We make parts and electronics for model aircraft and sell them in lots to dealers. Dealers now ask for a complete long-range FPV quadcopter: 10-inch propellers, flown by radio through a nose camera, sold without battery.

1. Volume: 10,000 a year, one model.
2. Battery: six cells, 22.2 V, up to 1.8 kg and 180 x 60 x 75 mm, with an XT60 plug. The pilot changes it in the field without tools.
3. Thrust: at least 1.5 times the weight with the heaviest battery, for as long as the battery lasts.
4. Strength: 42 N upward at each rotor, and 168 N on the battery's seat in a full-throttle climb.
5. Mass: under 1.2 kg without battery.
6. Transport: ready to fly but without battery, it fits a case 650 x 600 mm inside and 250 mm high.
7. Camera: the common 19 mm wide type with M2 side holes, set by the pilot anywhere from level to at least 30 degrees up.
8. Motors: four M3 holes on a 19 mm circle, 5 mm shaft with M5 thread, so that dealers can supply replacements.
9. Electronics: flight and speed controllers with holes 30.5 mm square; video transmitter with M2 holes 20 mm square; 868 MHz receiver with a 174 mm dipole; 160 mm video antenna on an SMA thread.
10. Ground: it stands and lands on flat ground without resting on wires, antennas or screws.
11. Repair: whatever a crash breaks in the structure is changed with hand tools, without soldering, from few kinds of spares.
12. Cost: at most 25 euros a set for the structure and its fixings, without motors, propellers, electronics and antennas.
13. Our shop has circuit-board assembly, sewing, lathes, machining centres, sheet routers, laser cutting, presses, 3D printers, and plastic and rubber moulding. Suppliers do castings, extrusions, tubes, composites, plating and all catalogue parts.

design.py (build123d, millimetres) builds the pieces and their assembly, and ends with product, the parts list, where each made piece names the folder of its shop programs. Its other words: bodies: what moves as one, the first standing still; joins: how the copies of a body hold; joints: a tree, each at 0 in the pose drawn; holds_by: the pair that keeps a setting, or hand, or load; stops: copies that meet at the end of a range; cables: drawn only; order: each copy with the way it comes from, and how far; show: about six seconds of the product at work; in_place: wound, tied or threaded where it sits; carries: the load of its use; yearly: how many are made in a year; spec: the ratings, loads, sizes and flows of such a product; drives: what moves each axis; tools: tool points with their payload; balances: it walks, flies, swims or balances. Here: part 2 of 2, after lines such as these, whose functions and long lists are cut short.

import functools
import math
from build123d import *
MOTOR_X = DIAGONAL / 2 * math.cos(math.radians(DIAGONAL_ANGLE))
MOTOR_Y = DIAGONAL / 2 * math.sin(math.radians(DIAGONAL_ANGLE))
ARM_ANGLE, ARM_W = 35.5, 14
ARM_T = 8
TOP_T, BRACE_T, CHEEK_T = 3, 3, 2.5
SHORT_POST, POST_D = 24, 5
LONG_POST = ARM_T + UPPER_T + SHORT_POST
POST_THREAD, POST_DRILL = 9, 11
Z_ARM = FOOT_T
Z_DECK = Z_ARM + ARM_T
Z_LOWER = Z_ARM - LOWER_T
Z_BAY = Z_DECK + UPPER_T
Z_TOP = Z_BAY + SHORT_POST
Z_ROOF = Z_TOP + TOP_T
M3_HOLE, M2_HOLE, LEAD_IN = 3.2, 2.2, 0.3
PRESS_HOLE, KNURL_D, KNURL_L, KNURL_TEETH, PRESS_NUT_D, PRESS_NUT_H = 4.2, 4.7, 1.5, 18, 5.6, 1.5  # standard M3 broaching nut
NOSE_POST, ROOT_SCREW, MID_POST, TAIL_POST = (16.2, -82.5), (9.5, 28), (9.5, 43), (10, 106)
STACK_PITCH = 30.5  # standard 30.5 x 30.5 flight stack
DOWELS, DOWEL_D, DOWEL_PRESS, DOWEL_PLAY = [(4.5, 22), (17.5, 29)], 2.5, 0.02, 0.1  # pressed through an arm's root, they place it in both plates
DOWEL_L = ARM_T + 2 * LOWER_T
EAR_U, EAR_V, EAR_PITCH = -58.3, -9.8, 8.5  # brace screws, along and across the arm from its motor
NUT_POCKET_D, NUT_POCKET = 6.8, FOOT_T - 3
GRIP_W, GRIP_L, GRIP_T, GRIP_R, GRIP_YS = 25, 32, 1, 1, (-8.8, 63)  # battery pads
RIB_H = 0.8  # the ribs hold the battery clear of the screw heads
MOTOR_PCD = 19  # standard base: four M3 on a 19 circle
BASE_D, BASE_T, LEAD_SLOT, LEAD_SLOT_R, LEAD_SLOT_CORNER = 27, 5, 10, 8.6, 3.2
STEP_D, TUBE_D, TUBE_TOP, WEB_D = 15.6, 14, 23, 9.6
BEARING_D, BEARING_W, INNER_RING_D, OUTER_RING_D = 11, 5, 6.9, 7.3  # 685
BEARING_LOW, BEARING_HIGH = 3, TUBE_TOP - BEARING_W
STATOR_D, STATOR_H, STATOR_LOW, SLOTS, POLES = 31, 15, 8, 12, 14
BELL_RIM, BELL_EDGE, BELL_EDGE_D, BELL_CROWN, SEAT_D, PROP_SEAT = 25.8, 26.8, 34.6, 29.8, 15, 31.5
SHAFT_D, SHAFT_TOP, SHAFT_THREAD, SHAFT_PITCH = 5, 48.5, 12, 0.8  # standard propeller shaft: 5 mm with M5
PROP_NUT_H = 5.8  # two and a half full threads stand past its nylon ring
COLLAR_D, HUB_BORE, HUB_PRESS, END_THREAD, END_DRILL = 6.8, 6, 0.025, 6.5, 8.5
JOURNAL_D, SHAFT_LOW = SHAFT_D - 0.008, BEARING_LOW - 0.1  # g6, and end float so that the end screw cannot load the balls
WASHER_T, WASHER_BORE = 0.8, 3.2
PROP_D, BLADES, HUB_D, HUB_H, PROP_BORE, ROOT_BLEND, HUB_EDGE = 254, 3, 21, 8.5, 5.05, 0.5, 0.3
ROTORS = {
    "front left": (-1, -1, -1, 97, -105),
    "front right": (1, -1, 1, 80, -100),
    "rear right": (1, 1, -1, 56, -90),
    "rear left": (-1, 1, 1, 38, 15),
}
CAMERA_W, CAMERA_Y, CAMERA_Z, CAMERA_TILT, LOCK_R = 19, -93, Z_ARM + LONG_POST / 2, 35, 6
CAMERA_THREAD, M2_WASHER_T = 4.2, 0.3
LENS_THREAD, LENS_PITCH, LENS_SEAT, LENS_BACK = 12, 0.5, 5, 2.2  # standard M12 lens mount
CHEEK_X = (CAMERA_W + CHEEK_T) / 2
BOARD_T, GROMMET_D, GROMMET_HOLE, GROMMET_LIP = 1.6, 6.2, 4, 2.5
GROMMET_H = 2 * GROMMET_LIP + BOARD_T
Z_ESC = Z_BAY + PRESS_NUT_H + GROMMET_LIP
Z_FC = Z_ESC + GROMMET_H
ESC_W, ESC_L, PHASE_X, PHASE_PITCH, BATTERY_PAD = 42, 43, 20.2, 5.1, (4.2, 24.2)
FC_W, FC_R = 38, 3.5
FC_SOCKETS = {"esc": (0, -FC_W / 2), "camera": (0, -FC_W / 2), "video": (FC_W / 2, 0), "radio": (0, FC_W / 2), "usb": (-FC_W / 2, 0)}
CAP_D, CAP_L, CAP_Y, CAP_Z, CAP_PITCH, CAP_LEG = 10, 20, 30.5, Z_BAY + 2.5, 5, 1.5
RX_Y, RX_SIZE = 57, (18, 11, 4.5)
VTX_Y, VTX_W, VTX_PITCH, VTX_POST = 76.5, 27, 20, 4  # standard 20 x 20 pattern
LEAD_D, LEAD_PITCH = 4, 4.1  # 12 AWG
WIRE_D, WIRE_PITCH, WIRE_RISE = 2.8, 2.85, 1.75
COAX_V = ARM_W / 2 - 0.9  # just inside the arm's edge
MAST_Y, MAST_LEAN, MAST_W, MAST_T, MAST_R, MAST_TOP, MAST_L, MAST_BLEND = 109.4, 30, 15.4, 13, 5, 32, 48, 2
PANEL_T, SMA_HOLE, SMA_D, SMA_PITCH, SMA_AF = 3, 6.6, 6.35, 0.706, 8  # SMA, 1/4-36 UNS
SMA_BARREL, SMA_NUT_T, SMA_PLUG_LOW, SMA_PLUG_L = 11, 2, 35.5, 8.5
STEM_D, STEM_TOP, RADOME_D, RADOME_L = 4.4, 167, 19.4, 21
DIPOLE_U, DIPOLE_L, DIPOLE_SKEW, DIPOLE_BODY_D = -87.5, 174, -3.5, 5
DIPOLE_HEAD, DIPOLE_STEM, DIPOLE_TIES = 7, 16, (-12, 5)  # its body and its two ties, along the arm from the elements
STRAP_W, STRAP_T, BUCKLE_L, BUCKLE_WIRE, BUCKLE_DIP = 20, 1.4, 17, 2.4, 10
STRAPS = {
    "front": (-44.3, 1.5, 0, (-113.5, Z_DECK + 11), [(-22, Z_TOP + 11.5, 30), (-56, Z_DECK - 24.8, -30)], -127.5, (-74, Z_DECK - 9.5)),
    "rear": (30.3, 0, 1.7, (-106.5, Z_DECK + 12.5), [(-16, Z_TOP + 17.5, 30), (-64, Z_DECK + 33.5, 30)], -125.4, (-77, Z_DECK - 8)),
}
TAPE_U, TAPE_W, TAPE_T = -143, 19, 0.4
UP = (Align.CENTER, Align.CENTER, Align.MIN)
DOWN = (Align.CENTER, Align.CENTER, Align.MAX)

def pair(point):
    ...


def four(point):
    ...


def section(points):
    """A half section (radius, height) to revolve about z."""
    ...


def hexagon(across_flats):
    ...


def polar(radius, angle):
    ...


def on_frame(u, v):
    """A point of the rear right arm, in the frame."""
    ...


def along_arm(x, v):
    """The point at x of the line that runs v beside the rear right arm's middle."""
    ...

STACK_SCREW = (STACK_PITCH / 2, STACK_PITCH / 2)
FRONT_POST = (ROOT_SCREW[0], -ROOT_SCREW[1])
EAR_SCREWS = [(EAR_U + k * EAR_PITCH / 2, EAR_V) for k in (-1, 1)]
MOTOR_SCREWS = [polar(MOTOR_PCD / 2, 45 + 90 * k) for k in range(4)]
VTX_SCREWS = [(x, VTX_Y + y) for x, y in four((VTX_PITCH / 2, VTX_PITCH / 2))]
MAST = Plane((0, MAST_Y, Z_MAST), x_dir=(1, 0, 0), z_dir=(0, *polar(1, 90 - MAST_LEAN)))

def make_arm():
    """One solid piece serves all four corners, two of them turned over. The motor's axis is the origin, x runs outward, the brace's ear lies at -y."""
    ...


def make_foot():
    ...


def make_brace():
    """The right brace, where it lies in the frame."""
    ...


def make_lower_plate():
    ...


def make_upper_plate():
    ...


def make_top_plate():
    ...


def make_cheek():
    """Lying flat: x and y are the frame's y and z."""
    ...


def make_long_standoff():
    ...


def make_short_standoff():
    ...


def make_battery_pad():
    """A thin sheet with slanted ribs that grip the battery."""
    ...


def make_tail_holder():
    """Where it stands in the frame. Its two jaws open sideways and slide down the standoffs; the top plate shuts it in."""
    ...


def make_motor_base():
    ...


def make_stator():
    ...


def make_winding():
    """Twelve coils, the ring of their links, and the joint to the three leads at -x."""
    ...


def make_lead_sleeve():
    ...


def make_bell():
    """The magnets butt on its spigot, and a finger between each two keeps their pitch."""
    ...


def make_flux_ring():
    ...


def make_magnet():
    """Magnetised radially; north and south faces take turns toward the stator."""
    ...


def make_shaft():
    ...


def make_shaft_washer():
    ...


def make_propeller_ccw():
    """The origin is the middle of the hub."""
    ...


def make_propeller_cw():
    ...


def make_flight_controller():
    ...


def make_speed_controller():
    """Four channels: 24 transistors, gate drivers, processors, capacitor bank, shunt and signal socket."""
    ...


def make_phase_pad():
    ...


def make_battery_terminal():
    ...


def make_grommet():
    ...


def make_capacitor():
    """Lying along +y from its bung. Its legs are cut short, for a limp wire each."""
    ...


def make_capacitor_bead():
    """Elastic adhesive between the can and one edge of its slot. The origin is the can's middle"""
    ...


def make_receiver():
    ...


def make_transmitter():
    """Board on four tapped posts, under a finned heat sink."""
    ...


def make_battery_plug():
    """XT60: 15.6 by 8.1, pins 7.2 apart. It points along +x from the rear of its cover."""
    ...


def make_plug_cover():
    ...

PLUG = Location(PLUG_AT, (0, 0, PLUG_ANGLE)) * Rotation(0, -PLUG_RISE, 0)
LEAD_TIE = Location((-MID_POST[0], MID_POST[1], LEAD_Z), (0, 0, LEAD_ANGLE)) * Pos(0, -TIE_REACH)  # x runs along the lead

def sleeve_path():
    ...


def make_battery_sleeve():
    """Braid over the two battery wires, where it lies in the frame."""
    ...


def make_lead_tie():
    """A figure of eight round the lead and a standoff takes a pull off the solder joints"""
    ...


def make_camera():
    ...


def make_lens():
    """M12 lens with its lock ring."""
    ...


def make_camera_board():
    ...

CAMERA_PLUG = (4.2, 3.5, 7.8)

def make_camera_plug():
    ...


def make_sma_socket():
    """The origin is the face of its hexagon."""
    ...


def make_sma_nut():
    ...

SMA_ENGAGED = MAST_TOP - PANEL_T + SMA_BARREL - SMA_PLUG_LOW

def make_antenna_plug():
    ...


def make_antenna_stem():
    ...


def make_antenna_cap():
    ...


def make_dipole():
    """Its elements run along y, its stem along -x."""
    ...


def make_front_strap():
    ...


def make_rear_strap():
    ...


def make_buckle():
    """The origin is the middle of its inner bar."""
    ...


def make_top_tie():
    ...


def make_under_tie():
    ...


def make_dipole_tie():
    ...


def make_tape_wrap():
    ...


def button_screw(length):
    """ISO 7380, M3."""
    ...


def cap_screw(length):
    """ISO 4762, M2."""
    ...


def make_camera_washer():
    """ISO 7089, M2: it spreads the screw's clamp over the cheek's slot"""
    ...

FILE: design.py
def make_press_nut():
    """Its knurl broaches its own splines in the drilled hole, and a plain pilot leads it in."""
    core = PRESS_HOLE / 2 - 0.05
    with BuildPart() as nut:
        Cylinder(PRESS_NUT_D / 2, PRESS_NUT_H, align=UP)
        Cylinder(core - 0.05, KNURL_L, align=DOWN)
        with BuildSketch():
            Polygon([polar(KNURL_D / 2 if k % 2 else core, 180 / KNURL_TEETH * k) for k in range(2 * KNURL_TEETH)], align=None)
        extrude(amount=LEAD_IN - KNURL_L)
        Hole(1.5)
    return nut.part


def make_dowel():
    """ISO 2338."""
    with BuildPart() as dowel:
        Cylinder(DOWEL_D / 2, DOWEL_L, align=UP)
        chamfer(dowel.edges().filter_by(GeomType.CIRCLE), DOWEL_D / 10)
    return dowel.part


def make_stack_nut():
    with BuildPart() as nut:
        extrude(hexagon(5.5), amount=2.4)
        with Locations((0, 0, 2.4)):
            Cone(2.6, 2.2, 1.6, align=UP)
        Hole(1.5)
    return nut.part


def make_prop_nut():
    """Low flange nut with a nylon ring, M5, as sold for propellers."""
    with BuildPart() as nut:
        revolve(section([(0, 0), (5.9, 0), (5.9, 0.9), (3.9, 1.7), (3.9, PROP_NUT_H - 0.7), (3.3, PROP_NUT_H), (0, PROP_NUT_H)]), Axis.Z)
        extrude(hexagon(8), amount=4.2)
        Hole(SHAFT_D / 2)
    return nut.part


def bearing_ring(bore, outside):
    with BuildPart() as ring:
        Cylinder(outside / 2, BEARING_W, align=UP)
        Hole(bore / 2)
        chamfer([e for e in ring.edges().filter_by(GeomType.CIRCLE) if round(2 * e.radius, 2) in (SHAFT_D, BEARING_D)], 0.25)
    return ring.part


# ================================================================ places
def arm_place(side, end):
    """On top of an arm, at its motor: x runs outward."""
    return Location((side * MOTOR_X, end * MOTOR_Y, Z_DECK), (0, 0, math.degrees(math.atan2(*(k * v for k, v in zip((end, side), polar(1, ARM_ANGLE)[::-1]))))))


def arm_point(side, end, u, v, z):
    x, y = on_frame(u, v)
    return side * x, end * y, z


def from_below(point, z):
    return Location((*point, z), (180, 0, 0))


CORNERS = [r[:2] for r in ROTORS.values()]
MOTORS = [arm_place(*corner) for corner in CORNERS]
BELLS = [Location((s * MOTOR_X, e * MOTOR_Y, Z_DECK), (0, 0, window)) for s, e, _, _, window in ROTORS.values()]
PROPS = {hand: [Location((s * MOTOR_X, e * MOTOR_Y, Z_DECK + PROP_SEAT + HUB_H / 2), (0, 0, blade)) for s, e, h, blade, _ in ROTORS.values() if h == hand] for hand in (1, -1)}
BRACE_SCREWS = [arm_point(s, e, u, v, 0)[:2] for s, e in CORNERS for u, v in EAR_SCREWS]
SHORT_POSTS = pair(FRONT_POST) + pair(MID_POST) + pair(TAIL_POST)
PHASE_PADS = [(s * PHASE_X, e * (k + 0.5) * PHASE_PITCH) for s, e in CORNERS for k in range(3)]
CAMERA = Location((0, CAMERA_Y, CAMERA_Z))
CAMERA_SEATS = [CAMERA * Location((side * (CAMERA_W / 2 + CHEEK_T), 0, z), (0, 90 * side, 0)) for z in (0, -LOCK_R) for side in (-1, 1)]
DIPOLE = MOTORS[2] * Location((DIPOLE_U, 0, -ARM_T - DIPOLE_BODY_D / 2), (0, 0, DIPOLE_SKEW))
STRAP_PLACES = [Location((0, y, 0), (0, 0, skew)) for y, skew, *_ in STRAPS.values()]
TOP_TIES = [MOTORS[0] * Location((-99, 0, 0)), MOTORS[1] * Location((-29, 0, 0), (0, 0, 180))]
UNDER_TIES = [MOTORS[k] * Location((u, 0, 0)) for k, u in ((0, -29), (0, -154), (1, -113), (1, -154), (2, -29), (3, -29), (3, -93))]

if __name__ == "__main__":
    arm, dowel, bead = make_arm(), make_dowel(), make_capacitor_bead()
    foot, brace, cheek, pad = make_foot(), make_brace(), make_cheek(), make_battery_pad()
    long_post, short_post, press_nut, stack_nut, prop_nut = make_long_standoff(), make_short_standoff(), make_press_nut(), make_stack_nut(), make_prop_nut()
    base, stator, winding, lead_sleeve, bell, ring = make_motor_base(), make_stator(), make_winding(), make_lead_sleeve(), make_bell(), make_flux_ring()
    magnet, shaft, washer, ccw, cw = make_magnet(), make_shaft(), make_shaft_washer(), make_propeller_ccw(), make_propeller_cw()
    inner, outer = bearing_ring(SHAFT_D, INNER_RING_D), bearing_ring(OUTER_RING_D, BEARING_D)
    grommet, phase_pad, terminal, buckle, top_tie, under_tie = make_grommet(), make_phase_pad(), make_battery_terminal(), make_buckle(), make_top_tie(), make_under_tie()
    dipole_tie = make_dipole_tie()
    m3 = {length: button_screw(length) for length in (5, 8, 12, 16, 18, 20, 35)}
    m2, camera_washer = {length: cap_screw(length) for length in (6, 8)}, make_camera_washer()
    assembly = Compound(children=[
        Location((0, 0, Z_LOWER)) * make_lower_plate(),  # Lower plate-1
        Location((0, 0, Z_DECK)) * make_upper_plate(),  # Upper plate-1
        Location((0, 0, Z_TOP)) * make_top_plate(),  # Top plate-1
        *[m * (Location((0, 0, -ARM_T)) if s == e else Rotation(180, 0, 0)) * arm for m, (s, e) in zip(MOTORS, CORNERS)],  # Arm
        *[Location((s * x, e * y, Z_LOWER)) * dowel for s, e in CORNERS for x, y in DOWELS],  # Dowel
        *[m * Location((EAR_U, 0, -Z_DECK), (0, 0, 0 if s == e else 180)) * foot for m, (s, e) in zip(MOTORS, CORNERS)],  # Foot
        *[Location((0, 0, Z_DECK), (0, 0, turn)) * brace for turn in (180, 0)],  # Brace
        *[Location(Plane.YZ.offset(side * CHEEK_X - CHEEK_T / 2)) * cheek for side in (-1, 1)],  # Cheek
        *[Location((*p, Z_ARM)) * long_post for p in pair(NOSE_POST)],  # Long standoff
        *[Location((*p, Z_BAY)) * short_post for p in SHORT_POSTS],  # Short standoff
        *[Location((0, y, Z_ROOF)) * pad for y in GRIP_YS],  # Battery pad
        make_tail_holder(),  # Tail holder-1
        *[Location((*p, Z_BAY)) * press_nut for p in four(STACK_SCREW) + pair(ROOT_SCREW)],  # Press nut
        *[from_below(p, NUT_POCKET) * press_nut for p in BRACE_SCREWS],  # Press nut
        *[Location((*p, Z_DECK + BRACE_T)) * m3[16] for p in BRACE_SCREWS],  # Screw M3x16
        *[from_below(p, Z_LOWER) * m3[20] for p in pair(FRONT_POST)],  # Screw M3x20
        *[from_below(p, Z_LOWER) * m3[18] for p in pair(ROOT_SCREW)],  # Screw M3x18
        *[from_below(p, Z_LOWER) * m3[35] for p in four(STACK_SCREW)],  # Stack screw
        *[from_below(p, Z_LOWER) * m3[8] for p in pair(NOSE_POST)],  # Screw M3x8
        *[from_below(p, Z_DECK) * m3[12] for p in SHORT_POSTS[2:]],  # Screw M3x12
        *[Location((*p, Z_ROOF)) * m3[8] for p in pair(NOSE_POST) + SHORT_POSTS],  # Top screw
        *[m * base for m in MOTORS],  # Motor base
        *[m * stator for m in MOTORS],  # Stator
        *[m * winding for m in MOTORS],  # Winding
        *[m * lead_sleeve for m in MOTORS],  # Lead sleeve
        *[m * Location((0, 0, z)) * outer for m in MOTORS for z in (BEARING_LOW, BEARING_HIGH)],  # Bearing outer ring
        *[m * Location((0, 0, z)) * inner for m in MOTORS for z in (BEARING_LOW, BEARING_HIGH)],  # Bearing inner ring
        *[m * from_below(p, -ARM_T) * m3[12] for m in MOTORS for p in MOTOR_SCREWS],  # Motor screw
        *[b * shaft for b in BELLS],  # Shaft
        *[b * bell for b in BELLS],  # Bell
        *[b * ring for b in BELLS],  # Flux ring
        *[b * Rotation(0, 0, 360 / POLES * k) * magnet for b in BELLS for k in range(0, POLES, 2)],  # North magnet
        *[b * Rotation(0, 0, 360 / POLES * k) * magnet for b in BELLS for k in range(1, POLES, 2)],  # South magnet
        *[b * Location((0, 0, SHAFT_LOW - WASHER_T)) * washer for b in BELLS],  # Shaft washer
        *[b * from_below((0, 0), SHAFT_LOW - WASHER_T) * m3[5] for b in BELLS],  # Shaft screw
        *[p * ccw for p in PROPS[1]],  # Propeller CCW
        *[p * cw for p in PROPS[-1]],  # Propeller CW
        *[b * Location((0, 0, PROP_SEAT + HUB_H)) * prop_nut for b in BELLS],  # Prop nut
        Location((0, 0, Z_ESC)) * make_speed_controller(),  # Speed controller-1
        *[Location((*p, Z_ESC + BOARD_T)) * phase_pad for p in PHASE_PADS],  # Phase pad
        *[Location((*p, Z_ESC + BOARD_T)) * terminal for p in pair(BATTERY_PAD)],  # Battery terminal
        Location((0, CAP_Y, CAP_Z)) * make_capacitor(),  # Capacitor-1
        *[Location((0, CAP_Y + CAP_L / 2, CAP_Z), (0, 0, turn)) * bead for turn in (0, 180)],  # Capacitor bead
        Location((0, 0, Z_FC)) * make_flight_controller(),  # Flight controller-1
        *[Location((*p, z - GROMMET_LIP)) * grommet for z in (Z_ESC, Z_FC) for p in four(STACK_SCREW)],  # Grommet
        *[Location((*p, Z_FC - GROMMET_LIP + GROMMET_H)) * stack_nut for p in four(STACK_SCREW)],  # Stack nut
        Location((0, RX_Y, Z_BAY)) * make_receiver(),  # Receiver-1
        Location((0, VTX_Y, Z_BAY)) * make_transmitter(),  # Video transmitter-1
        *[from_below(p, Z_DECK) * m2[8] for p in VTX_SCREWS],  # Screw M2x8
        PLUG * make_battery_plug(),  # Battery plug-1
        PLUG * make_plug_cover(),  # Plug cover-1
        make_battery_sleeve(),  # Battery sleeve-1
        LEAD_TIE * make_lead_tie(),  # Lead tie-1
        CAMERA * make_camera(),  # Camera-1
        CAMERA * Rotation(90, 0, 0) * make_lens(),  # Lens-1
        CAMERA * make_camera_board(),  # Camera board-1
        CAMERA * make_camera_plug(),  # Camera plug-1
        *[seat * camera_washer for seat in CAMERA_SEATS],  # Camera washer
        *[seat * Location((0, 0, M2_WASHER_T)) * m2[6] for seat in CAMERA_SEATS],  # Camera screw
        Location(MAST.offset(MAST_TOP - PANEL_T)) * Rotation(0, 0, 30) * make_sma_socket(),  # SMA socket-1
        Location(MAST.offset(MAST_TOP)) * make_sma_nut(),  # SMA nut-1
        Location(MAST.offset(SMA_PLUG_LOW)) * make_antenna_plug(),  # Antenna plug-1
        Location(MAST) * make_antenna_stem(),  # Antenna stem-1
        Location(MAST.offset(STEM_TOP)) * make_antenna_cap(),  # Antenna cap-1
        DIPOLE * make_dipole(),  # Dipole-1
        STRAP_PLACES[0] * make_front_strap(),  # Front strap-1
        STRAP_PLACES[1] * make_rear_strap(),  # Rear strap-1
        *[place * Location((x, 0, z), (0, 180 - BUCKLE_DIP, 0)) * buckle for place, (_, _, _, (x, z), *_) in zip(STRAP_PLACES, STRAPS.values())],  # Buckle
        *[place * top_tie for place in TOP_TIES],  # Top tie
        *[place * under_tie for place in UNDER_TIES],  # Under tie
        *[MOTORS[2] * Location((DIPOLE_U + u, 0, 0)) * dipole_tie for u in DIPOLE_TIES],  # Dipole tie
        MOTORS[2] * Location((TAPE_U, 0, 0)) * make_tape_wrap(),  # Tape wrap-1
    ])


# ================================================================ wiring
def cable(points, d, finish):
    """Points are (place, direction), on the frame unless a body's name comes first."""
    named = [p if len(p) == 3 else ("frame", *p) for p in points]
    return {"d": d, "finish": finish, "through": [[body, [round(v, 2) for v in Vector(at)], [round(v, 3) for v in Vector(way).normalized()]] for body, at, way in named]}


def beside(points, offset):
    """The same way, that far to its left."""
    return [(*p[:-2], Vector(p[-2]) + Vector(-Vector(p[-1]).Y, Vector(p[-1]).X).normalized() * offset, p[-1]) for p in points]


def ease(share):
    share = min(max(share, 0), 1)
    return share * share * (3 - 2 * share)


def phase_wire(side, end, k):
    """From the winding along the arm, then in a slack loop up to its pad. k: -1, 0 or 1."""
    turn_off, loop, bend, rise = {-1: (30.5, (43, 11), 14, 46), 1: (35, (39, 1.5 * PHASE_PITCH), 15, 46)}[end]
    way = FilletPolyline(on_frame(-BASE_D / 2, 0), along_arm(turn_off, 0), loop, (PHASE_X + 1.8, 1.5 * PHASE_PITCH), radius=bend).wire()
    low, high = Z_DECK + WIRE_RISE, Z_ESC + BOARD_T + WIRE_D / 2

    def point(left):
        (at, _), = beside([(way @ (1 - left / way.length), way % (1 - left / way.length))], k * (PHASE_PITCH + (WIRE_PITCH - PHASE_PITCH) * ease(left / 24)))
        return Vector(side * at.X, end * at.Y, high + (low - high) * ease(left / rise))

    stations = [way.length, 150, 110, 80, *range(70, -1, -5)]
    return cable([(point(s), point(max(s - 0.2, 0)) - point(min(s + 0.2, way.length))) for s in stations], WIRE_D, "black rubber")


def battery_wire(k, finish):
    """k: 1 the left wire, -1 the right one."""
    path, z = sleeve_path(), Z_ESC + BOARD_T + 2.6
    sleeved = [*((path @ (n / 12), path % (n / 12)) for n in range(13)), ((PLUG * Pos(10, 0)).position, path % 1)]
    return cable([((-k * BATTERY_PAD[0], BATTERY_PAD[1] + 2.7, z), (0.33 + k * 0.27, 1, 0.3))] + beside(sleeved, k * LEAD_PITCH / 2), LEAD_D, finish)


def capacitor_wire(side, finish):
    """20 AWG, from a leg to the underside of its battery pad: it lets the boards float on their grommets."""
    leg, pad = (side * CAP_PITCH / 2, CAP_Y - CAP_LEG, CAP_Z), (side * (BATTERY_PAD[0] + 1), BATTERY_PAD[1] - 3.5, Z_ESC - 0.9)
    return cable([(leg, (0, -1, 0)), (pad, (0, -1, 0))], 1.8, finish)


def harness(points, finishes):
    """28 AWG wires side by side, at the 1 mm pitch of their plugs."""
    return [cable(beside(points, k - (len(finishes) - 1) / 2), 0.8, f"{colour} plastic") for k, colour in enumerate(finishes)]


def stack_harness(k, colour):
    x, r, middle = k - 3.5, GROMMET_H / 2, (Z_ESC + Z_FC) / 2 - 1.5
    loop = [((x, -ESC_L / 2 - out, middle - down), (0, -down, out)) for down, out in (polar(r, angle) for angle in range(0, 181, 45))]
    return cable(loop + [((x, -FC_W / 2, middle + r), (0, 1, 0))], 0.8, f"{colour} plastic")


Z_SOCKET = Z_FC + BOARD_T + 1.5
CAMERA_WAY = [
    ("camera", (CAMERA_PLUG[0] + 2, CAMERA_Y + CAMERA_PLUG[1] + 5.2, CAMERA_Z + CAMERA_PLUG[2]), (0, 1, 0)), ((5.5, -76, CAMERA_Z + 3.5), (0, 1, -1.2)), ((4, -66, Z_BAY + 1), (-0.1, 1, -0.2)),
    ((2.5, -52, Z_BAY + 4), (-0.1, 1, 0.3)), ((1, -34, Z_BAY + 8), (-0.1, 1, 0.5)), ((0, -26, Z_SOCKET - 1), (0, 1, 0.5)), ((*FC_SOCKETS["camera"], Z_SOCKET), (0, 1, 0))]
VIDEO_WAY = [
    ((*FC_SOCKETS["video"], Z_SOCKET), (1, 0, 0)), ((24.5, 5.5, Z_SOCKET), (0, 1, 0)), ((21, 18, Z_BAY + 14), (-0.3, 1, -0.1)), ((17, 40, Z_BAY + 12), (0, 1, -0.1)),
    ((18.5, 56, Z_BAY + 9.5), (0.2, 1, -0.15)), ((20.5, VTX_Y - 9, Z_BAY + 7.5), (0, 1, -0.2)), ((VTX_W / 2, VTX_Y - 2, Z_BAY + VTX_POST + 2.2), (-1, 0, 0))]
RADIO_WAY = [
    ((*FC_SOCKETS["radio"], Z_SOCKET), (0, 1, 0)), ((6, 26, Z_SOCKET - 0.5), (1, 0.5, -0.1)), ((13.5, 32.5, Z_BAY + 10.5), (0.4, 1, -0.7)), ((15.5, RX_Y - 9, Z_BAY + 4), (0, 1, -0.3)),
    ((RX_SIZE[0] / 2, RX_Y - 2.5, Z_BAY + 2.2), (-1, 0, 0))]
ALONG, COAX_Z = (*polar(1, ARM_ANGLE), 0), Z_DECK + 0.65
DIPOLE_WAY = [
    ((RX_SIZE[0] / 2, RX_Y + 4, Z_BAY + 2.2), (1, 0, 0)), ((15, RX_Y + 4, Z_BAY + 2.2), (1, 0, 0)), ((21, 54, Z_BAY + 1.5), (0, -1, -0.2)), ((27, 47.5, Z_DECK + 1.5), (1, 0, -0.2)),
    *(((*on_frame(u, COAX_V), COAX_Z), ALONG) for u in (TAPE_U - 12, TAPE_U + 10)), ((*on_frame(-128, COAX_V + 1.5), COAX_Z), (*polar(1, ARM_ANGLE + 20), -0.2)),
    ((*on_frame(-120, COAX_V + 2.1), Z_DECK - 5), (*ALONG[:2], -1)), ((*on_frame(-112, COAX_V - 0.1), Z_ARM - 2), (*polar(1, ARM_ANGLE - 40), -0.3)), ((DIPOLE * Pos(-DIPOLE_STEM, 0)).position, ALONG)]
PIGTAIL_WAY = [
    ((0, VTX_Y + VTX_W / 2, Z_BAY + VTX_POST + 2.5), (0, 1, 0)), (MAST.from_local_coords((0, 0, -17)), MAST.z_dir),
    (MAST.from_local_coords((0, 0, MAST_TOP - PANEL_T - 9)), MAST.z_dir)]


# ================================================================ product
def copies(name, *numbers):
    return [f"{name}-{n}" for n in numbers]


def run(name, first, count):
    return copies(name, *range(first, first + count))


def female(d, pitch, start, end):
    return {"male": False, "d": d, "pitch": pitch, "from": list(start), "to": list(end)}


def put(names, way, travel):
    return {"put": names, "from": list(way), "travel": travel}


def propeller_of(n):
    hands = [r[2] for r in ROTORS.values()]
    return f"Propeller {'CCW' if hands[n - 1] > 0 else 'CW'}-{hands[:n].count(hands[n - 1])}"


def motor_case(n):
    return [f"{p}-{n}" for p in ("Motor base", "Stator", "Winding", "Lead sleeve")] + run("Bearing outer ring", 2 * n - 1, 2)


def motor_rotor(n):
    magnets = [copy for name in ("North magnet", "South magnet") for copy in run(name, POLES // 2 * (n - 1) + 1, POLES // 2)]
    return [f"{p}-{n}" for p in ("Shaft", "Bell", "Flux ring", "Shaft washer", "Shaft screw")] + magnets + run("Bearing inner ring", 2 * n - 1, 2)


ABOVE, BELOW, FOUR = (0, 0, 1), (0, 0, -1), (1, 2, 3, 4)
LAMINATE = {"material": "phenolic laminate", "finish": "#2b2b2c plastic"}
ANODISED = "black anodised"
MOTOR = "brushless outrunner motor 3115, 900 rpm/V, 6S, 60 A peak, 12 slots, 14 poles, rotor balanced to G6.3, 16 AWG leads"
PROPELLER = "three-blade propeller 10 x 5, bore 5, balanced"
ESC = "4-in-1 brushless speed controller, 3-6S, 4 x 60 A, 30.5 x 30.5"
CAMERA_UNIT = "analogue FPV camera 19 x 19, 5 V 0.15 A, M12 lens"
LEAD = "XT60 battery lead, 12 AWG, sleeved"
ANTENNA = "5.8 GHz circularly polarised antenna, SMA, 160 mm"
PIGTAIL = "SMA bulkhead pigtail, RG316, with nut"
STRAP = "hook-and-loop battery strap 20 x 400 with steel buckle"
TIE = {"bought": "cable tie 2.5 x 100", "material": "PA6", "finish": "black plastic", "flexible": True}
CAMERA_COPIES = ["Camera-1", "Lens-1", "Camera board-1", "Camera plug-1"]
ESC_COPIES = ["Speed controller-1", *run("Phase pad", 1, 12), *run("Battery terminal", 1, 2)]
TIES = {"Top tie": (1, 2), "Under tie": (1, 1, 2, 2, 3, 4, 4), "Dipole tie": (3, 3)}  # the arm of each copy
TIE_COPIES = [(f"{name}-{k + 1}", f"Arm-{n}") for name, arms in TIES.items() for k, n in enumerate(arms)]
BATTERY_KG, BARE_KG, THRUST = 1.8, 1.08, 42  # the heaviest six-cell pack; the aircraft without it; newtons of one rotor at full throttle on a full pack, as such motors are rated
LOCKED = "with thread lock patch"

product = {
    "name": "10-inch long-range FPV quadcopter",
    "yearly": 10000,  # a series model that is sold by the lot
    "pieces": {
        "Lower plate": {"folder": "lower_plate", **LAMINATE},
        "Upper plate": {"folder": "upper_plate", **LAMINATE},
        "Top plate": {"folder": "top_plate", **LAMINATE},
        "Arm": {"folder": "arm", **LAMINATE},
        "Foot": {"folder": "foot", **LAMINATE},
        "Brace": {"folder": "brace", **LAMINATE},
        "Cheek": {"folder": "cheek", **LAMINATE},
        "Long standoff": {"folder": "long_standoff", "material": "aluminium 6061-T6", "finish": ANODISED,
                          "threads": [female(3, 0.5, (0, 0, 0), (0, 0, POST_THREAD)), female(3, 0.5, (0, 0, LONG_POST), (0, 0, LONG_POST - POST_THREAD))]},
        "Short standoff": {"folder": "short_standoff", "material": "aluminium 6061-T6", "finish": ANODISED,
                           "threads": [female(3, 0.5, (0, 0, 0), (0, 0, POST_THREAD)), female(3, 0.5, (0, 0, SHORT_POST), (0, 0, SHORT_POST - POST_THREAD))]},
        "Battery pad": {"folder": "battery_pad", "material": "rubber EPDM", "finish": "#3a3a38 rubber"},
        "Tail holder": {"folder": "tail_holder", "material": "TPU", "finish": "#d9d39a plastic"},  # Shore 95 A: it gives in a crash
        "Flight controller": {"folder": "flight_controller", "material": "FR4", "finish": "black plastic"},
        "Motor base": {"bought": MOTOR, "material": "aluminium", "finish": ANODISED, "grams": 7.6, "threads": [female(3, 0.5, (*p, 0), (*p, BASE_T)) for p in MOTOR_SCREWS]},
        "Stator": {"bought": MOTOR, "material": "electrical steel M270-35A", "finish": "#2f5d3a paint", "grams": 33},
        "Winding": {"bought": MOTOR, "material": "copper", "finish": "copper", "grams": 30},
        "Lead sleeve": {"bought": MOTOR, "material": "PVC", "finish": "#3a3a3a plastic", "grams": 0.2},
        "Bearing outer ring": {"bought": MOTOR, "material": "steel", "grams": 1.4},
        "Bearing inner ring": {"bought": MOTOR, "material": "steel", "grams": 0.7},
        "Shaft": {"bought": MOTOR, "material": "stainless steel 303", "finish": "stainless steel", "grams": 7.7,
                  "threads": [{"male": True, "d": SHAFT_D, "pitch": SHAFT_PITCH, "from": [0, 0, SHAFT_TOP], "to": [0, 0, SHAFT_TOP - SHAFT_THREAD]},
                              female(3, 0.5, (0, 0, SHAFT_LOW), (0, 0, SHAFT_LOW + END_THREAD))]},
        "Bell": {"bought": MOTOR, "material": "aluminium", "finish": ANODISED, "grams": 5.9},
        "Flux ring": {"bought": MOTOR, "material": "steel", "finish": "black paint", "grams": 16.6},
        "North magnet": {"bought": MOTOR, "material": "neodymium", "finish": "nickel", "grams": 1.2},  # N52H arc, north face inward

        "South magnet": {"bought": MOTOR, "material": "neodymium", "finish": "nickel", "grams": 1.2},  # south face inward
        "Shaft washer": {"bought": MOTOR, "material": "brass", "finish": "brass", "grams": 0.2},
        "Shaft screw": {"bought": MOTOR, "material": "steel", "finish": "stainless steel", "grams": 0.5,
                        "threads": [{"male": True, "d": 3, "pitch": 0.5, "from": [0, 0, 0], "to": [0, 0, -5]}]},
        "Propeller CCW": {"bought": f"{PROPELLER}, anticlockwise", "material": "PA6-GF30", "finish": "#262628 plastic", "grams": 19},
        "Propeller CW": {"bought": f"{PROPELLER}, clockwise", "material": "PA6-GF30", "finish": "#262628 plastic", "grams": 19},
        "Prop nut": {"bought": "low flange lock nut M5, nylon insert, black zinc", "material": "steel", "finish": "blackened steel", "grams": 2,
                     "threads": [female(SHAFT_D, SHAFT_PITCH, (0, 0, 0), (0, 0, PROP_NUT_H))]},
        "Press nut": {"bought": "knurled broaching nut KF2-M3, for laminate", "material": "steel", "finish": "zinc steel", "grams": 0.3,
                      "threads": [female(3, 0.5, (0, 0, PRESS_NUT_H), (0, 0, -KNURL_L))]},
        "Dowel": {"bought": f"ISO2338 {DOWEL_D}x{DOWEL_L}", "finish": "stainless steel"},
        "Stack nut": {"bought": "ISO10511 M3", "finish": "brass"},  # gold-coloured plated steel
        "Screw M3x8": {"bought": f"ISO7380 M3x8 {LOCKED}", "finish": "stainless steel"},
        "Top screw": {"bought": f"ISO7380 M3x8 {LOCKED}", "finish": "copper"},
        "Motor screw": {"bought": f"ISO7380 M3x12 {LOCKED}", "finish": "stainless steel"},
        "Screw M3x12": {"bought": f"ISO7380 M3x12 {LOCKED}", "finish": "stainless steel"},
        "Screw M3x16": {"bought": f"ISO7380 M3x16 {LOCKED}", "finish": "stainless steel"},
        "Screw M3x18": {"bought": f"ISO7380 M3x18 {LOCKED}", "finish": "stainless steel"},  # the rear arms' screws end below the speed controller's battery tab
        "Screw M3x20": {"bought": f"ISO7380 M3x20 {LOCKED}", "finish": "stainless steel"},
        "Stack screw": {"bought": f"ISO7380 M3x35 fully threaded, {LOCKED}", "finish": "stainless steel"},  # the kind sold for flight stacks
        "Screw M2x8": {"bought": f"ISO4762 M2x8 {LOCKED}", "finish": "blackened steel"},
        "Camera screw": {"bought": "ISO4762 M2x6 with nylon patch", "finish": "blackened steel"},  # it holds by friction, and can be set again
        "Camera washer": {"bought": "ISO7089 M2", "finish": "blackened steel"},
        "Speed controller": {"bought": ESC, "material": "FR4", "finish": "black plastic", "grams": 14},
        # pads with the solder that is put on them in assembly
        "Phase pad": {"bought": ESC, "material": "copper", "finish": "tin", "grams": 0.2},
        "Battery terminal": {"bought": ESC, "material": "copper", "finish": "tin", "grams": 0.8},
        "Capacitor": {"bought": "low-ESR electrolytic capacitor 1000 uF 35 V, 10 x 20", "material": "aluminium", "finish": "black plastic", "grams": 3},
        "Capacitor bead": {"bought": "elastic polyurethane adhesive", "material": "rubber", "finish": "black rubber", "grams": 0.1},
        "Grommet": {"bought": "stack grommet M3 x 6.6 for a 4 mm hole", "material": "silicone", "finish": "#c9c46a rubber", "grams": 0.17},
        "Receiver": {"bought": "868 MHz control receiver, 5 V 0.1 A, in heat-shrink", "material": "FR4", "finish": "#3c3c44 plastic", "grams": 1.5},
        "Dipole": {"bought": "868 MHz T dipole with coaxial lead", "material": "PVC", "finish": "black plastic", "grams": 3.5},
        "Video transmitter": {"bought": "5.8 GHz video transmitter, 9 V 0.7 A, with heat sink, 20 x 20", "material": "aluminium", "finish": ANODISED, "grams": 11,
                              "threads": [female(2, 0.4, (x, y - VTX_Y, 0), (x, y - VTX_Y, VTX_POST + 1)) for x, y in VTX_SCREWS]},
        "Battery plug": {"bought": LEAD, "material": "PA6", "finish": "#ffd000 plastic", "grams": 4},
        "Plug cover": {"bought": LEAD, "material": "PA6", "finish": "#8e8e8e plastic", "grams": 0.7},
        "Battery sleeve": {"bought": LEAD, "material": "fabric", "finish": "#3d3b39 fabric", "grams": 1},
        "Camera": {"bought": CAMERA_UNIT, "material": "ABS", "finish": "#4a4a4a plastic", "grams": 2.4,
                   "threads": [female(2, 0.4, (s * CAMERA_W / 2, 0, z), (s * (CAMERA_W / 2 - CAMERA_THREAD), 0, z)) for s in (-1, 1) for z in (0, -LOCK_R)]
                   + [female(LENS_THREAD, LENS_PITCH, (0, -LENS_SEAT, 0), (0, 1 - LENS_BACK, 0))]},
        "Lens": {"bought": CAMERA_UNIT, "material": "glass", "finish": "black plastic", "grams": 2.4,
                 "threads": [{"male": True, "d": LENS_THREAD, "pitch": LENS_PITCH, "from": [0, 0, LENS_BACK], "to": [0, 0, LENS_SEAT]}]},
        "Camera board": {"bought": CAMERA_UNIT, "material": "FR4", "finish": "#d8d4bc plastic", "grams": 1},
        "Camera plug": {"bought": CAMERA_UNIT, "material": "PA6", "finish": "#f4f0dc plastic", "grams": 0.2},
        "SMA socket": {"bought": PIGTAIL, "material": "brass", "finish": "gold", "grams": 3,
                       "threads": [{"male": True, "d": SMA_D, "pitch": SMA_PITCH, "from": [0, 0, SMA_BARREL], "to": [0, 0, 1]}]},
        "SMA nut": {"bought": "SMA panel nut 1/4-36", "material": "brass", "finish": "gold", "grams": 0.4, "threads": [female(SMA_D, SMA_PITCH, (0, 0, 0), (0, 0, SMA_NUT_T))]},
        "Antenna plug": {"bought": ANTENNA, "material": "brass", "finish": "brass", "grams": 2.6, "threads": [female(SMA_D, SMA_PITCH, (0, 0, 0), (0, 0, SMA_ENGAGED))]},
        "Antenna stem": {"bought": ANTENNA, "material": "copper", "finish": "black plastic", "grams": 7},  # sleeved semi-rigid coaxial cable
        "Antenna cap": {"bought": ANTENNA, "material": "PC", "finish": "#4fe3e6 plastic", "grams": 3.5},
        "Front strap": {"bought": STRAP, "material": "fabric", "finish": "#35332f fabric", "grams": 8},
        "Rear strap": {"bought": STRAP, "material": "fabric", "finish": "#35332f fabric", "grams": 8},
        "Buckle": {"bought": STRAP, "material": "steel", "finish": "nickel", "grams": 3},
        "Top tie": TIE,
        "Under tie": TIE,
        "Dipole tie": TIE,
        "Lead tie": TIE,
        "Tape wrap": {"bought": "cloth harness tape 19 mm", "material": "fabric", "finish": "#45433f fabric", "grams": 0.3},
    },
    "bodies": {
        "frame": ["Lower plate-1"],
        **{f"{name} rotor": motor_rotor(n) + [propeller_of(n), f"Prop nut-{n}"] for n, name in zip(FOUR, ROTORS)},
        "camera": CAMERA_COPIES + run("Camera washer", 1, 4) + run("Camera screw", 1, 4),
    },
    "joins": [
        *[[nut, "Upper plate-1", "press"] for nut in run("Press nut", 1, 6)],
        *[[nut, f"Foot-{n}", "press"] for n in FOUR for nut in run("Press nut", 5 + 2 * n, 2)],
        *[[dowel, f"Arm-{n}", "press"] for n in FOUR for dowel in run("Dowel", 2 * n - 1, 2)],
        *[[cheek, plate, "press"] for cheek in run("Cheek", 1, 2) for plate in ("Lower plate-1", "Top plate-1")],
        *[[f"Shaft screw-{n}", f"Shaft-{n}", "glue"] for n in FOUR],  # the motor comes with it thread-locked
        *[[pad, "Top plate-1", "glue"] for pad in run("Battery pad", 1, 2)],  # self-adhesive
        ["Receiver-1", "Upper plate-1", "glue"],  # double-sided foam tape
        *[[bead, other, "glue"] for bead in run("Capacitor bead", 1, 2) for other in ("Capacitor-1", "Upper plate-1")],
        *[[tie, arm, "tie"] for tie, arm in TIE_COPIES],
        ["Tape wrap-1", "Arm-3", "glue"],
        ["Lead tie-1", "Short standoff-3", "tie"],
        ["Lead tie-1", "Battery sleeve-1", "tie"],
        *[[tie, "Dipole-1", "tie"] for tie in run("Dipole tie", 1, 2)],
        *[[strap, "Top plate-1", "tie"] for strap in ("Front strap-1", "Rear strap-1")],  # closed by their hooks and loops
    ],
    "joints": [
        *[{"name": name, "type": "hinge", "on": "frame", "moves": f"{name} rotor", "at": [s * MOTOR_X, e * MOTOR_Y, Z_DECK + TUBE_TOP], "axis": [0, 0, 1]} for name, (s, e, *_) in ROTORS.items()],
        {"name": "camera tilt", "type": "hinge", "on": "frame", "moves": "camera", "at": [0, CAMERA_Y, CAMERA_Z], "axis": [-1, 0, 0], "range": [0, CAMERA_TILT], "holds_by": ["Camera screw-1", "Cheek-1"]},  # all four screws clamp
    ],
    "stops": [{"joint": "camera tilt", "at": at, "between": ["Camera screw-3", "Cheek-1"]} for at in (0, CAMERA_TILT)],
    # 900 rpm/V is 0.0106 N m an ampere: 33 A for good, 60 A at the peak; 13,000 rpm under the propeller's load
    "drives": [{"joint": name, "by": [f"Stator-{n}", f"Flux ring-{n}"], "rated": 0.35, "peak": 0.63, "speed": 13000 * 6, "brake": False} for n, name in zip(FOUR, ROTORS)],
    "tools": [{"on": "Top plate-1", "at": [0, 0, Z_ROOF + GRIP_T + RIB_H], "payload_kg": BATTERY_KG}],
    "balances": True,  # it flies
    # Rails:
    #   battery  22.2 V (25.2 full), about 20 A in hover: XT60 plug, 12 AWG lead, speed controller, and the capacitor on two 20 AWG wires.
    #            The flight controller reads the speed controller's shunt and holds the sum of the four motors to what plug and lead bear:
    #            60 A (thrust of twice the weight with the heaviest pack), and 120 A for 2 s; any one motor still gets its 60 A in a turn.
    #            It has no fuse, which would drop the aircraft; the flight controller clips its spikes and shows its volts and amperes to the pilot
    #   9 V      1 A, step-down converter on the flight controller: video transmitter
    #   5 V      1 A, step-down converter on the flight controller: camera, receiver
    #   3.3 V    0.3 A, regulator fed through diodes by 5 V or USB: processor, gyroscope, barometer, log memory, video overlay
    # Each motor: one 60 A channel of the speed controller, three 16 AWG wires; no encoder (back EMF) and no brake but the electrical one
    # Speed controller: eight-wire harness to the flight controller (battery, ground, four throttle lines, current, telemetry)
    # Camera: 5 V, ground, video. Transmitter: 9 V, ground, video with its own return, control (five pins, so that no other plug fits); pigtail to the SMA socket
    # Receiver: 5 V, ground, serial pair; coaxial lead to the dipole
    # Stop: the radio's arming switch or loss of signal stops all four motors; pulling the XT60 isolates
    "cables": [
        *[phase_wire(s, e, k) for s, e in CORNERS for k in (-1, 0, 1)],
        battery_wire(1, "black rubber"),
        battery_wire(-1, "red rubber"),
        capacitor_wire(-1, "black rubber"),
        capacitor_wire(1, "red rubber"),
        *[stack_harness(k, colour) for k, colour in enumerate(("white", "white", "white", "white", "blue", "yellow", "black", "red"))],
        *harness(CAMERA_WAY, ("yellow", "black", "red")),
        *harness(VIDEO_WAY, ("green", "yellow", "black", "black", "red")),
        *harness(RADIO_WAY, ("white", "yellow", "black", "red")),
        cable(DIPOLE_WAY, 1.1, "black plastic"),
        cable(PIGTAIL_WAY, 2.5, "black plastic"),
    ],
    "order": [
        {"put": ["Lower plate-1"]},
        *[step for n in FOUR for step in (  # its dowels place each arm on the lower plate, and the deck on the arms, before any screw goes in
            {"group": f"arm {n}", "steps": [{"put": [f"Arm-{n}"]}, put(run("Dowel", 2 * n - 1, 2), ABOVE if n % 2 else BELOW, 15)]}, put([f"@arm {n}"], ABOVE, 15))],
        {"group": "deck", "steps": [
            {"put": ["Upper plate-1"]}, put(run("Press nut", 1, 6), ABOVE, 6),
            put(run("Short standoff", 3, 4), ABOVE, 10), put(run("Screw M3x12", 1, 4), BELOW, 16),
            put(["Video transmitter-1"], ABOVE, 30), put(run("Screw M2x8", 1, 4), BELOW, 12),
            put(["Capacitor-1"], ABOVE, 15), {"put": run("Capacitor bead", 1, 2), "in_place": "poured"}]},
        put(["@deck"], ABOVE, 15),
        put(run("Screw M3x18", 1, 2), BELOW, 25),
        put(run("Stack screw", 1, 4), BELOW, 40),
        put(run("Short standoff", 1, 2), ABOVE, 10),
        put(run("Screw M3x20", 1, 2), BELOW, 25),
        put(run("Long standoff", 1, 2), ABOVE, 10),
        put(run("Screw M3x8", 1, 2), BELOW, 12),
        put(run("Brace", 1, 2), ABOVE, 10),
        *[step for n in FOUR for step in (
            {"group": f"foot {n}", "steps": [{"put": [f"Foot-{n}"]}, put(run("Press nut", 5 + 2 * n, 2), BELOW, 8)]},
            put([f"@foot {n}"], BELOW, 10), put(run("Screw M3x16", 2 * n - 1, 2), ABOVE, 20))],
        *[step for n in FOUR for step in (put(motor_case(n) + motor_rotor(n), ABOVE, 20), put(run("Motor screw", 4 * n - 3, 4), BELOW, 20))],
        {"group": "power", "steps": [{"put": ESC_COPIES}, put(run("Grommet", 1, 4), ABOVE, 10)]},
        put(["@power"], ABOVE, 30),  # the wires of the capacitor and the motors are then soldered to their pads
        {"group": "control", "steps": [{"put": ["Flight controller-1"]}, put(run("Grommet", 5, 4), ABOVE, 10)]},
        put(["@control"], ABOVE, 20),
        put(run("Stack nut", 1, 4), ABOVE, 10),
        put(["Receiver-1"], ABOVE, 30),
        put(["Battery sleeve-1", "Plug cover-1", "Battery plug-1"], ABOVE, 30),
        {"put": ["Lead tie-1"], "in_place": "tied"},
        {"group": "nose", "steps": [
            {"put": CAMERA_COPIES}, put(["Cheek-1"], (-1, 0, 0), 10), put(["Cheek-2"], (1, 0, 0), 10),
            *(put(copies(name, first, first + 2), (side, 0, 0), 10) for name in ("Camera washer", "Camera screw") for first, side in ((1, -1), (2, 1)))]},
        put(["@nose"], ABOVE, 45),
        {"group": "tail", "steps": [
            {"put": ["Tail holder-1"]}, put(["SMA socket-1"], -MAST.z_dir, 85), put(["SMA nut-1"], MAST.z_dir, 15)]},
        put(["@tail"], ABOVE, 30),
        put(["Top plate-1"], ABOVE, 40),
        put(run("Top screw", 1, 8), ABOVE, 12),
        put(run("Battery pad", 1, 2), ABOVE, 10),
        put(["Antenna plug-1", "Antenna stem-1", "Antenna cap-1"], MAST.z_dir, 12),
        put(["Dipole-1"], BELOW, 15),
        {"put": [tie for tie, _ in TIE_COPIES], "in_place": "tied"},
        {"put": ["Tape wrap-1"], "in_place": "wound"},
        put(run("Buckle", 1, 2), ABOVE, 20),  # each comes sewn to its strap
        {"put": ["Front strap-1", "Rear strap-1"], "in_place": "threaded"},
        put([propeller_of(n) for n in FOUR], ABOVE, 20),
        put(run("Prop nut", 1, 4), ABOVE, 12),
    ],
    "show": [
        {"move": {"camera tilt": 25}, "seconds": 1},
        {"move": {name: 360 * hand for name, (_, _, hand, *_) in ROTORS.items()}, "seconds": 1.5},
        {"move": {name: 2520 * hand for name, (_, _, hand, *_) in ROTORS.items()}, "seconds": 3, "steady": True},
        {"move": {name: 2880 * hand for name, (_, _, hand, *_) in ROTORS.items()}, "seconds": 1},
    ],
    "carries": [{"on": ["Battery pad-1", "Battery pad-2"], "newtons": 4 * THRUST}],  # the battery and whatever is strapped on with it, in a full-throttle climb: the whole thrust
    "spec": {
        "grams": round(1000 * BARE_KG),
        "volts": 22.2,
        "loads": [{"on": f"Motor base-{n}", "newtons": THRUST, "way": list(ABOVE), "at": list(m.position)} for n, m in zip(FOUR, MOTORS)],
        "mates": [["Motor base-1", f"PCD {MOTOR_PCD}"], ["Shaft-1", "M5"], ["Flight controller-1", f"holes {STACK_PITCH}"]],
    },
}
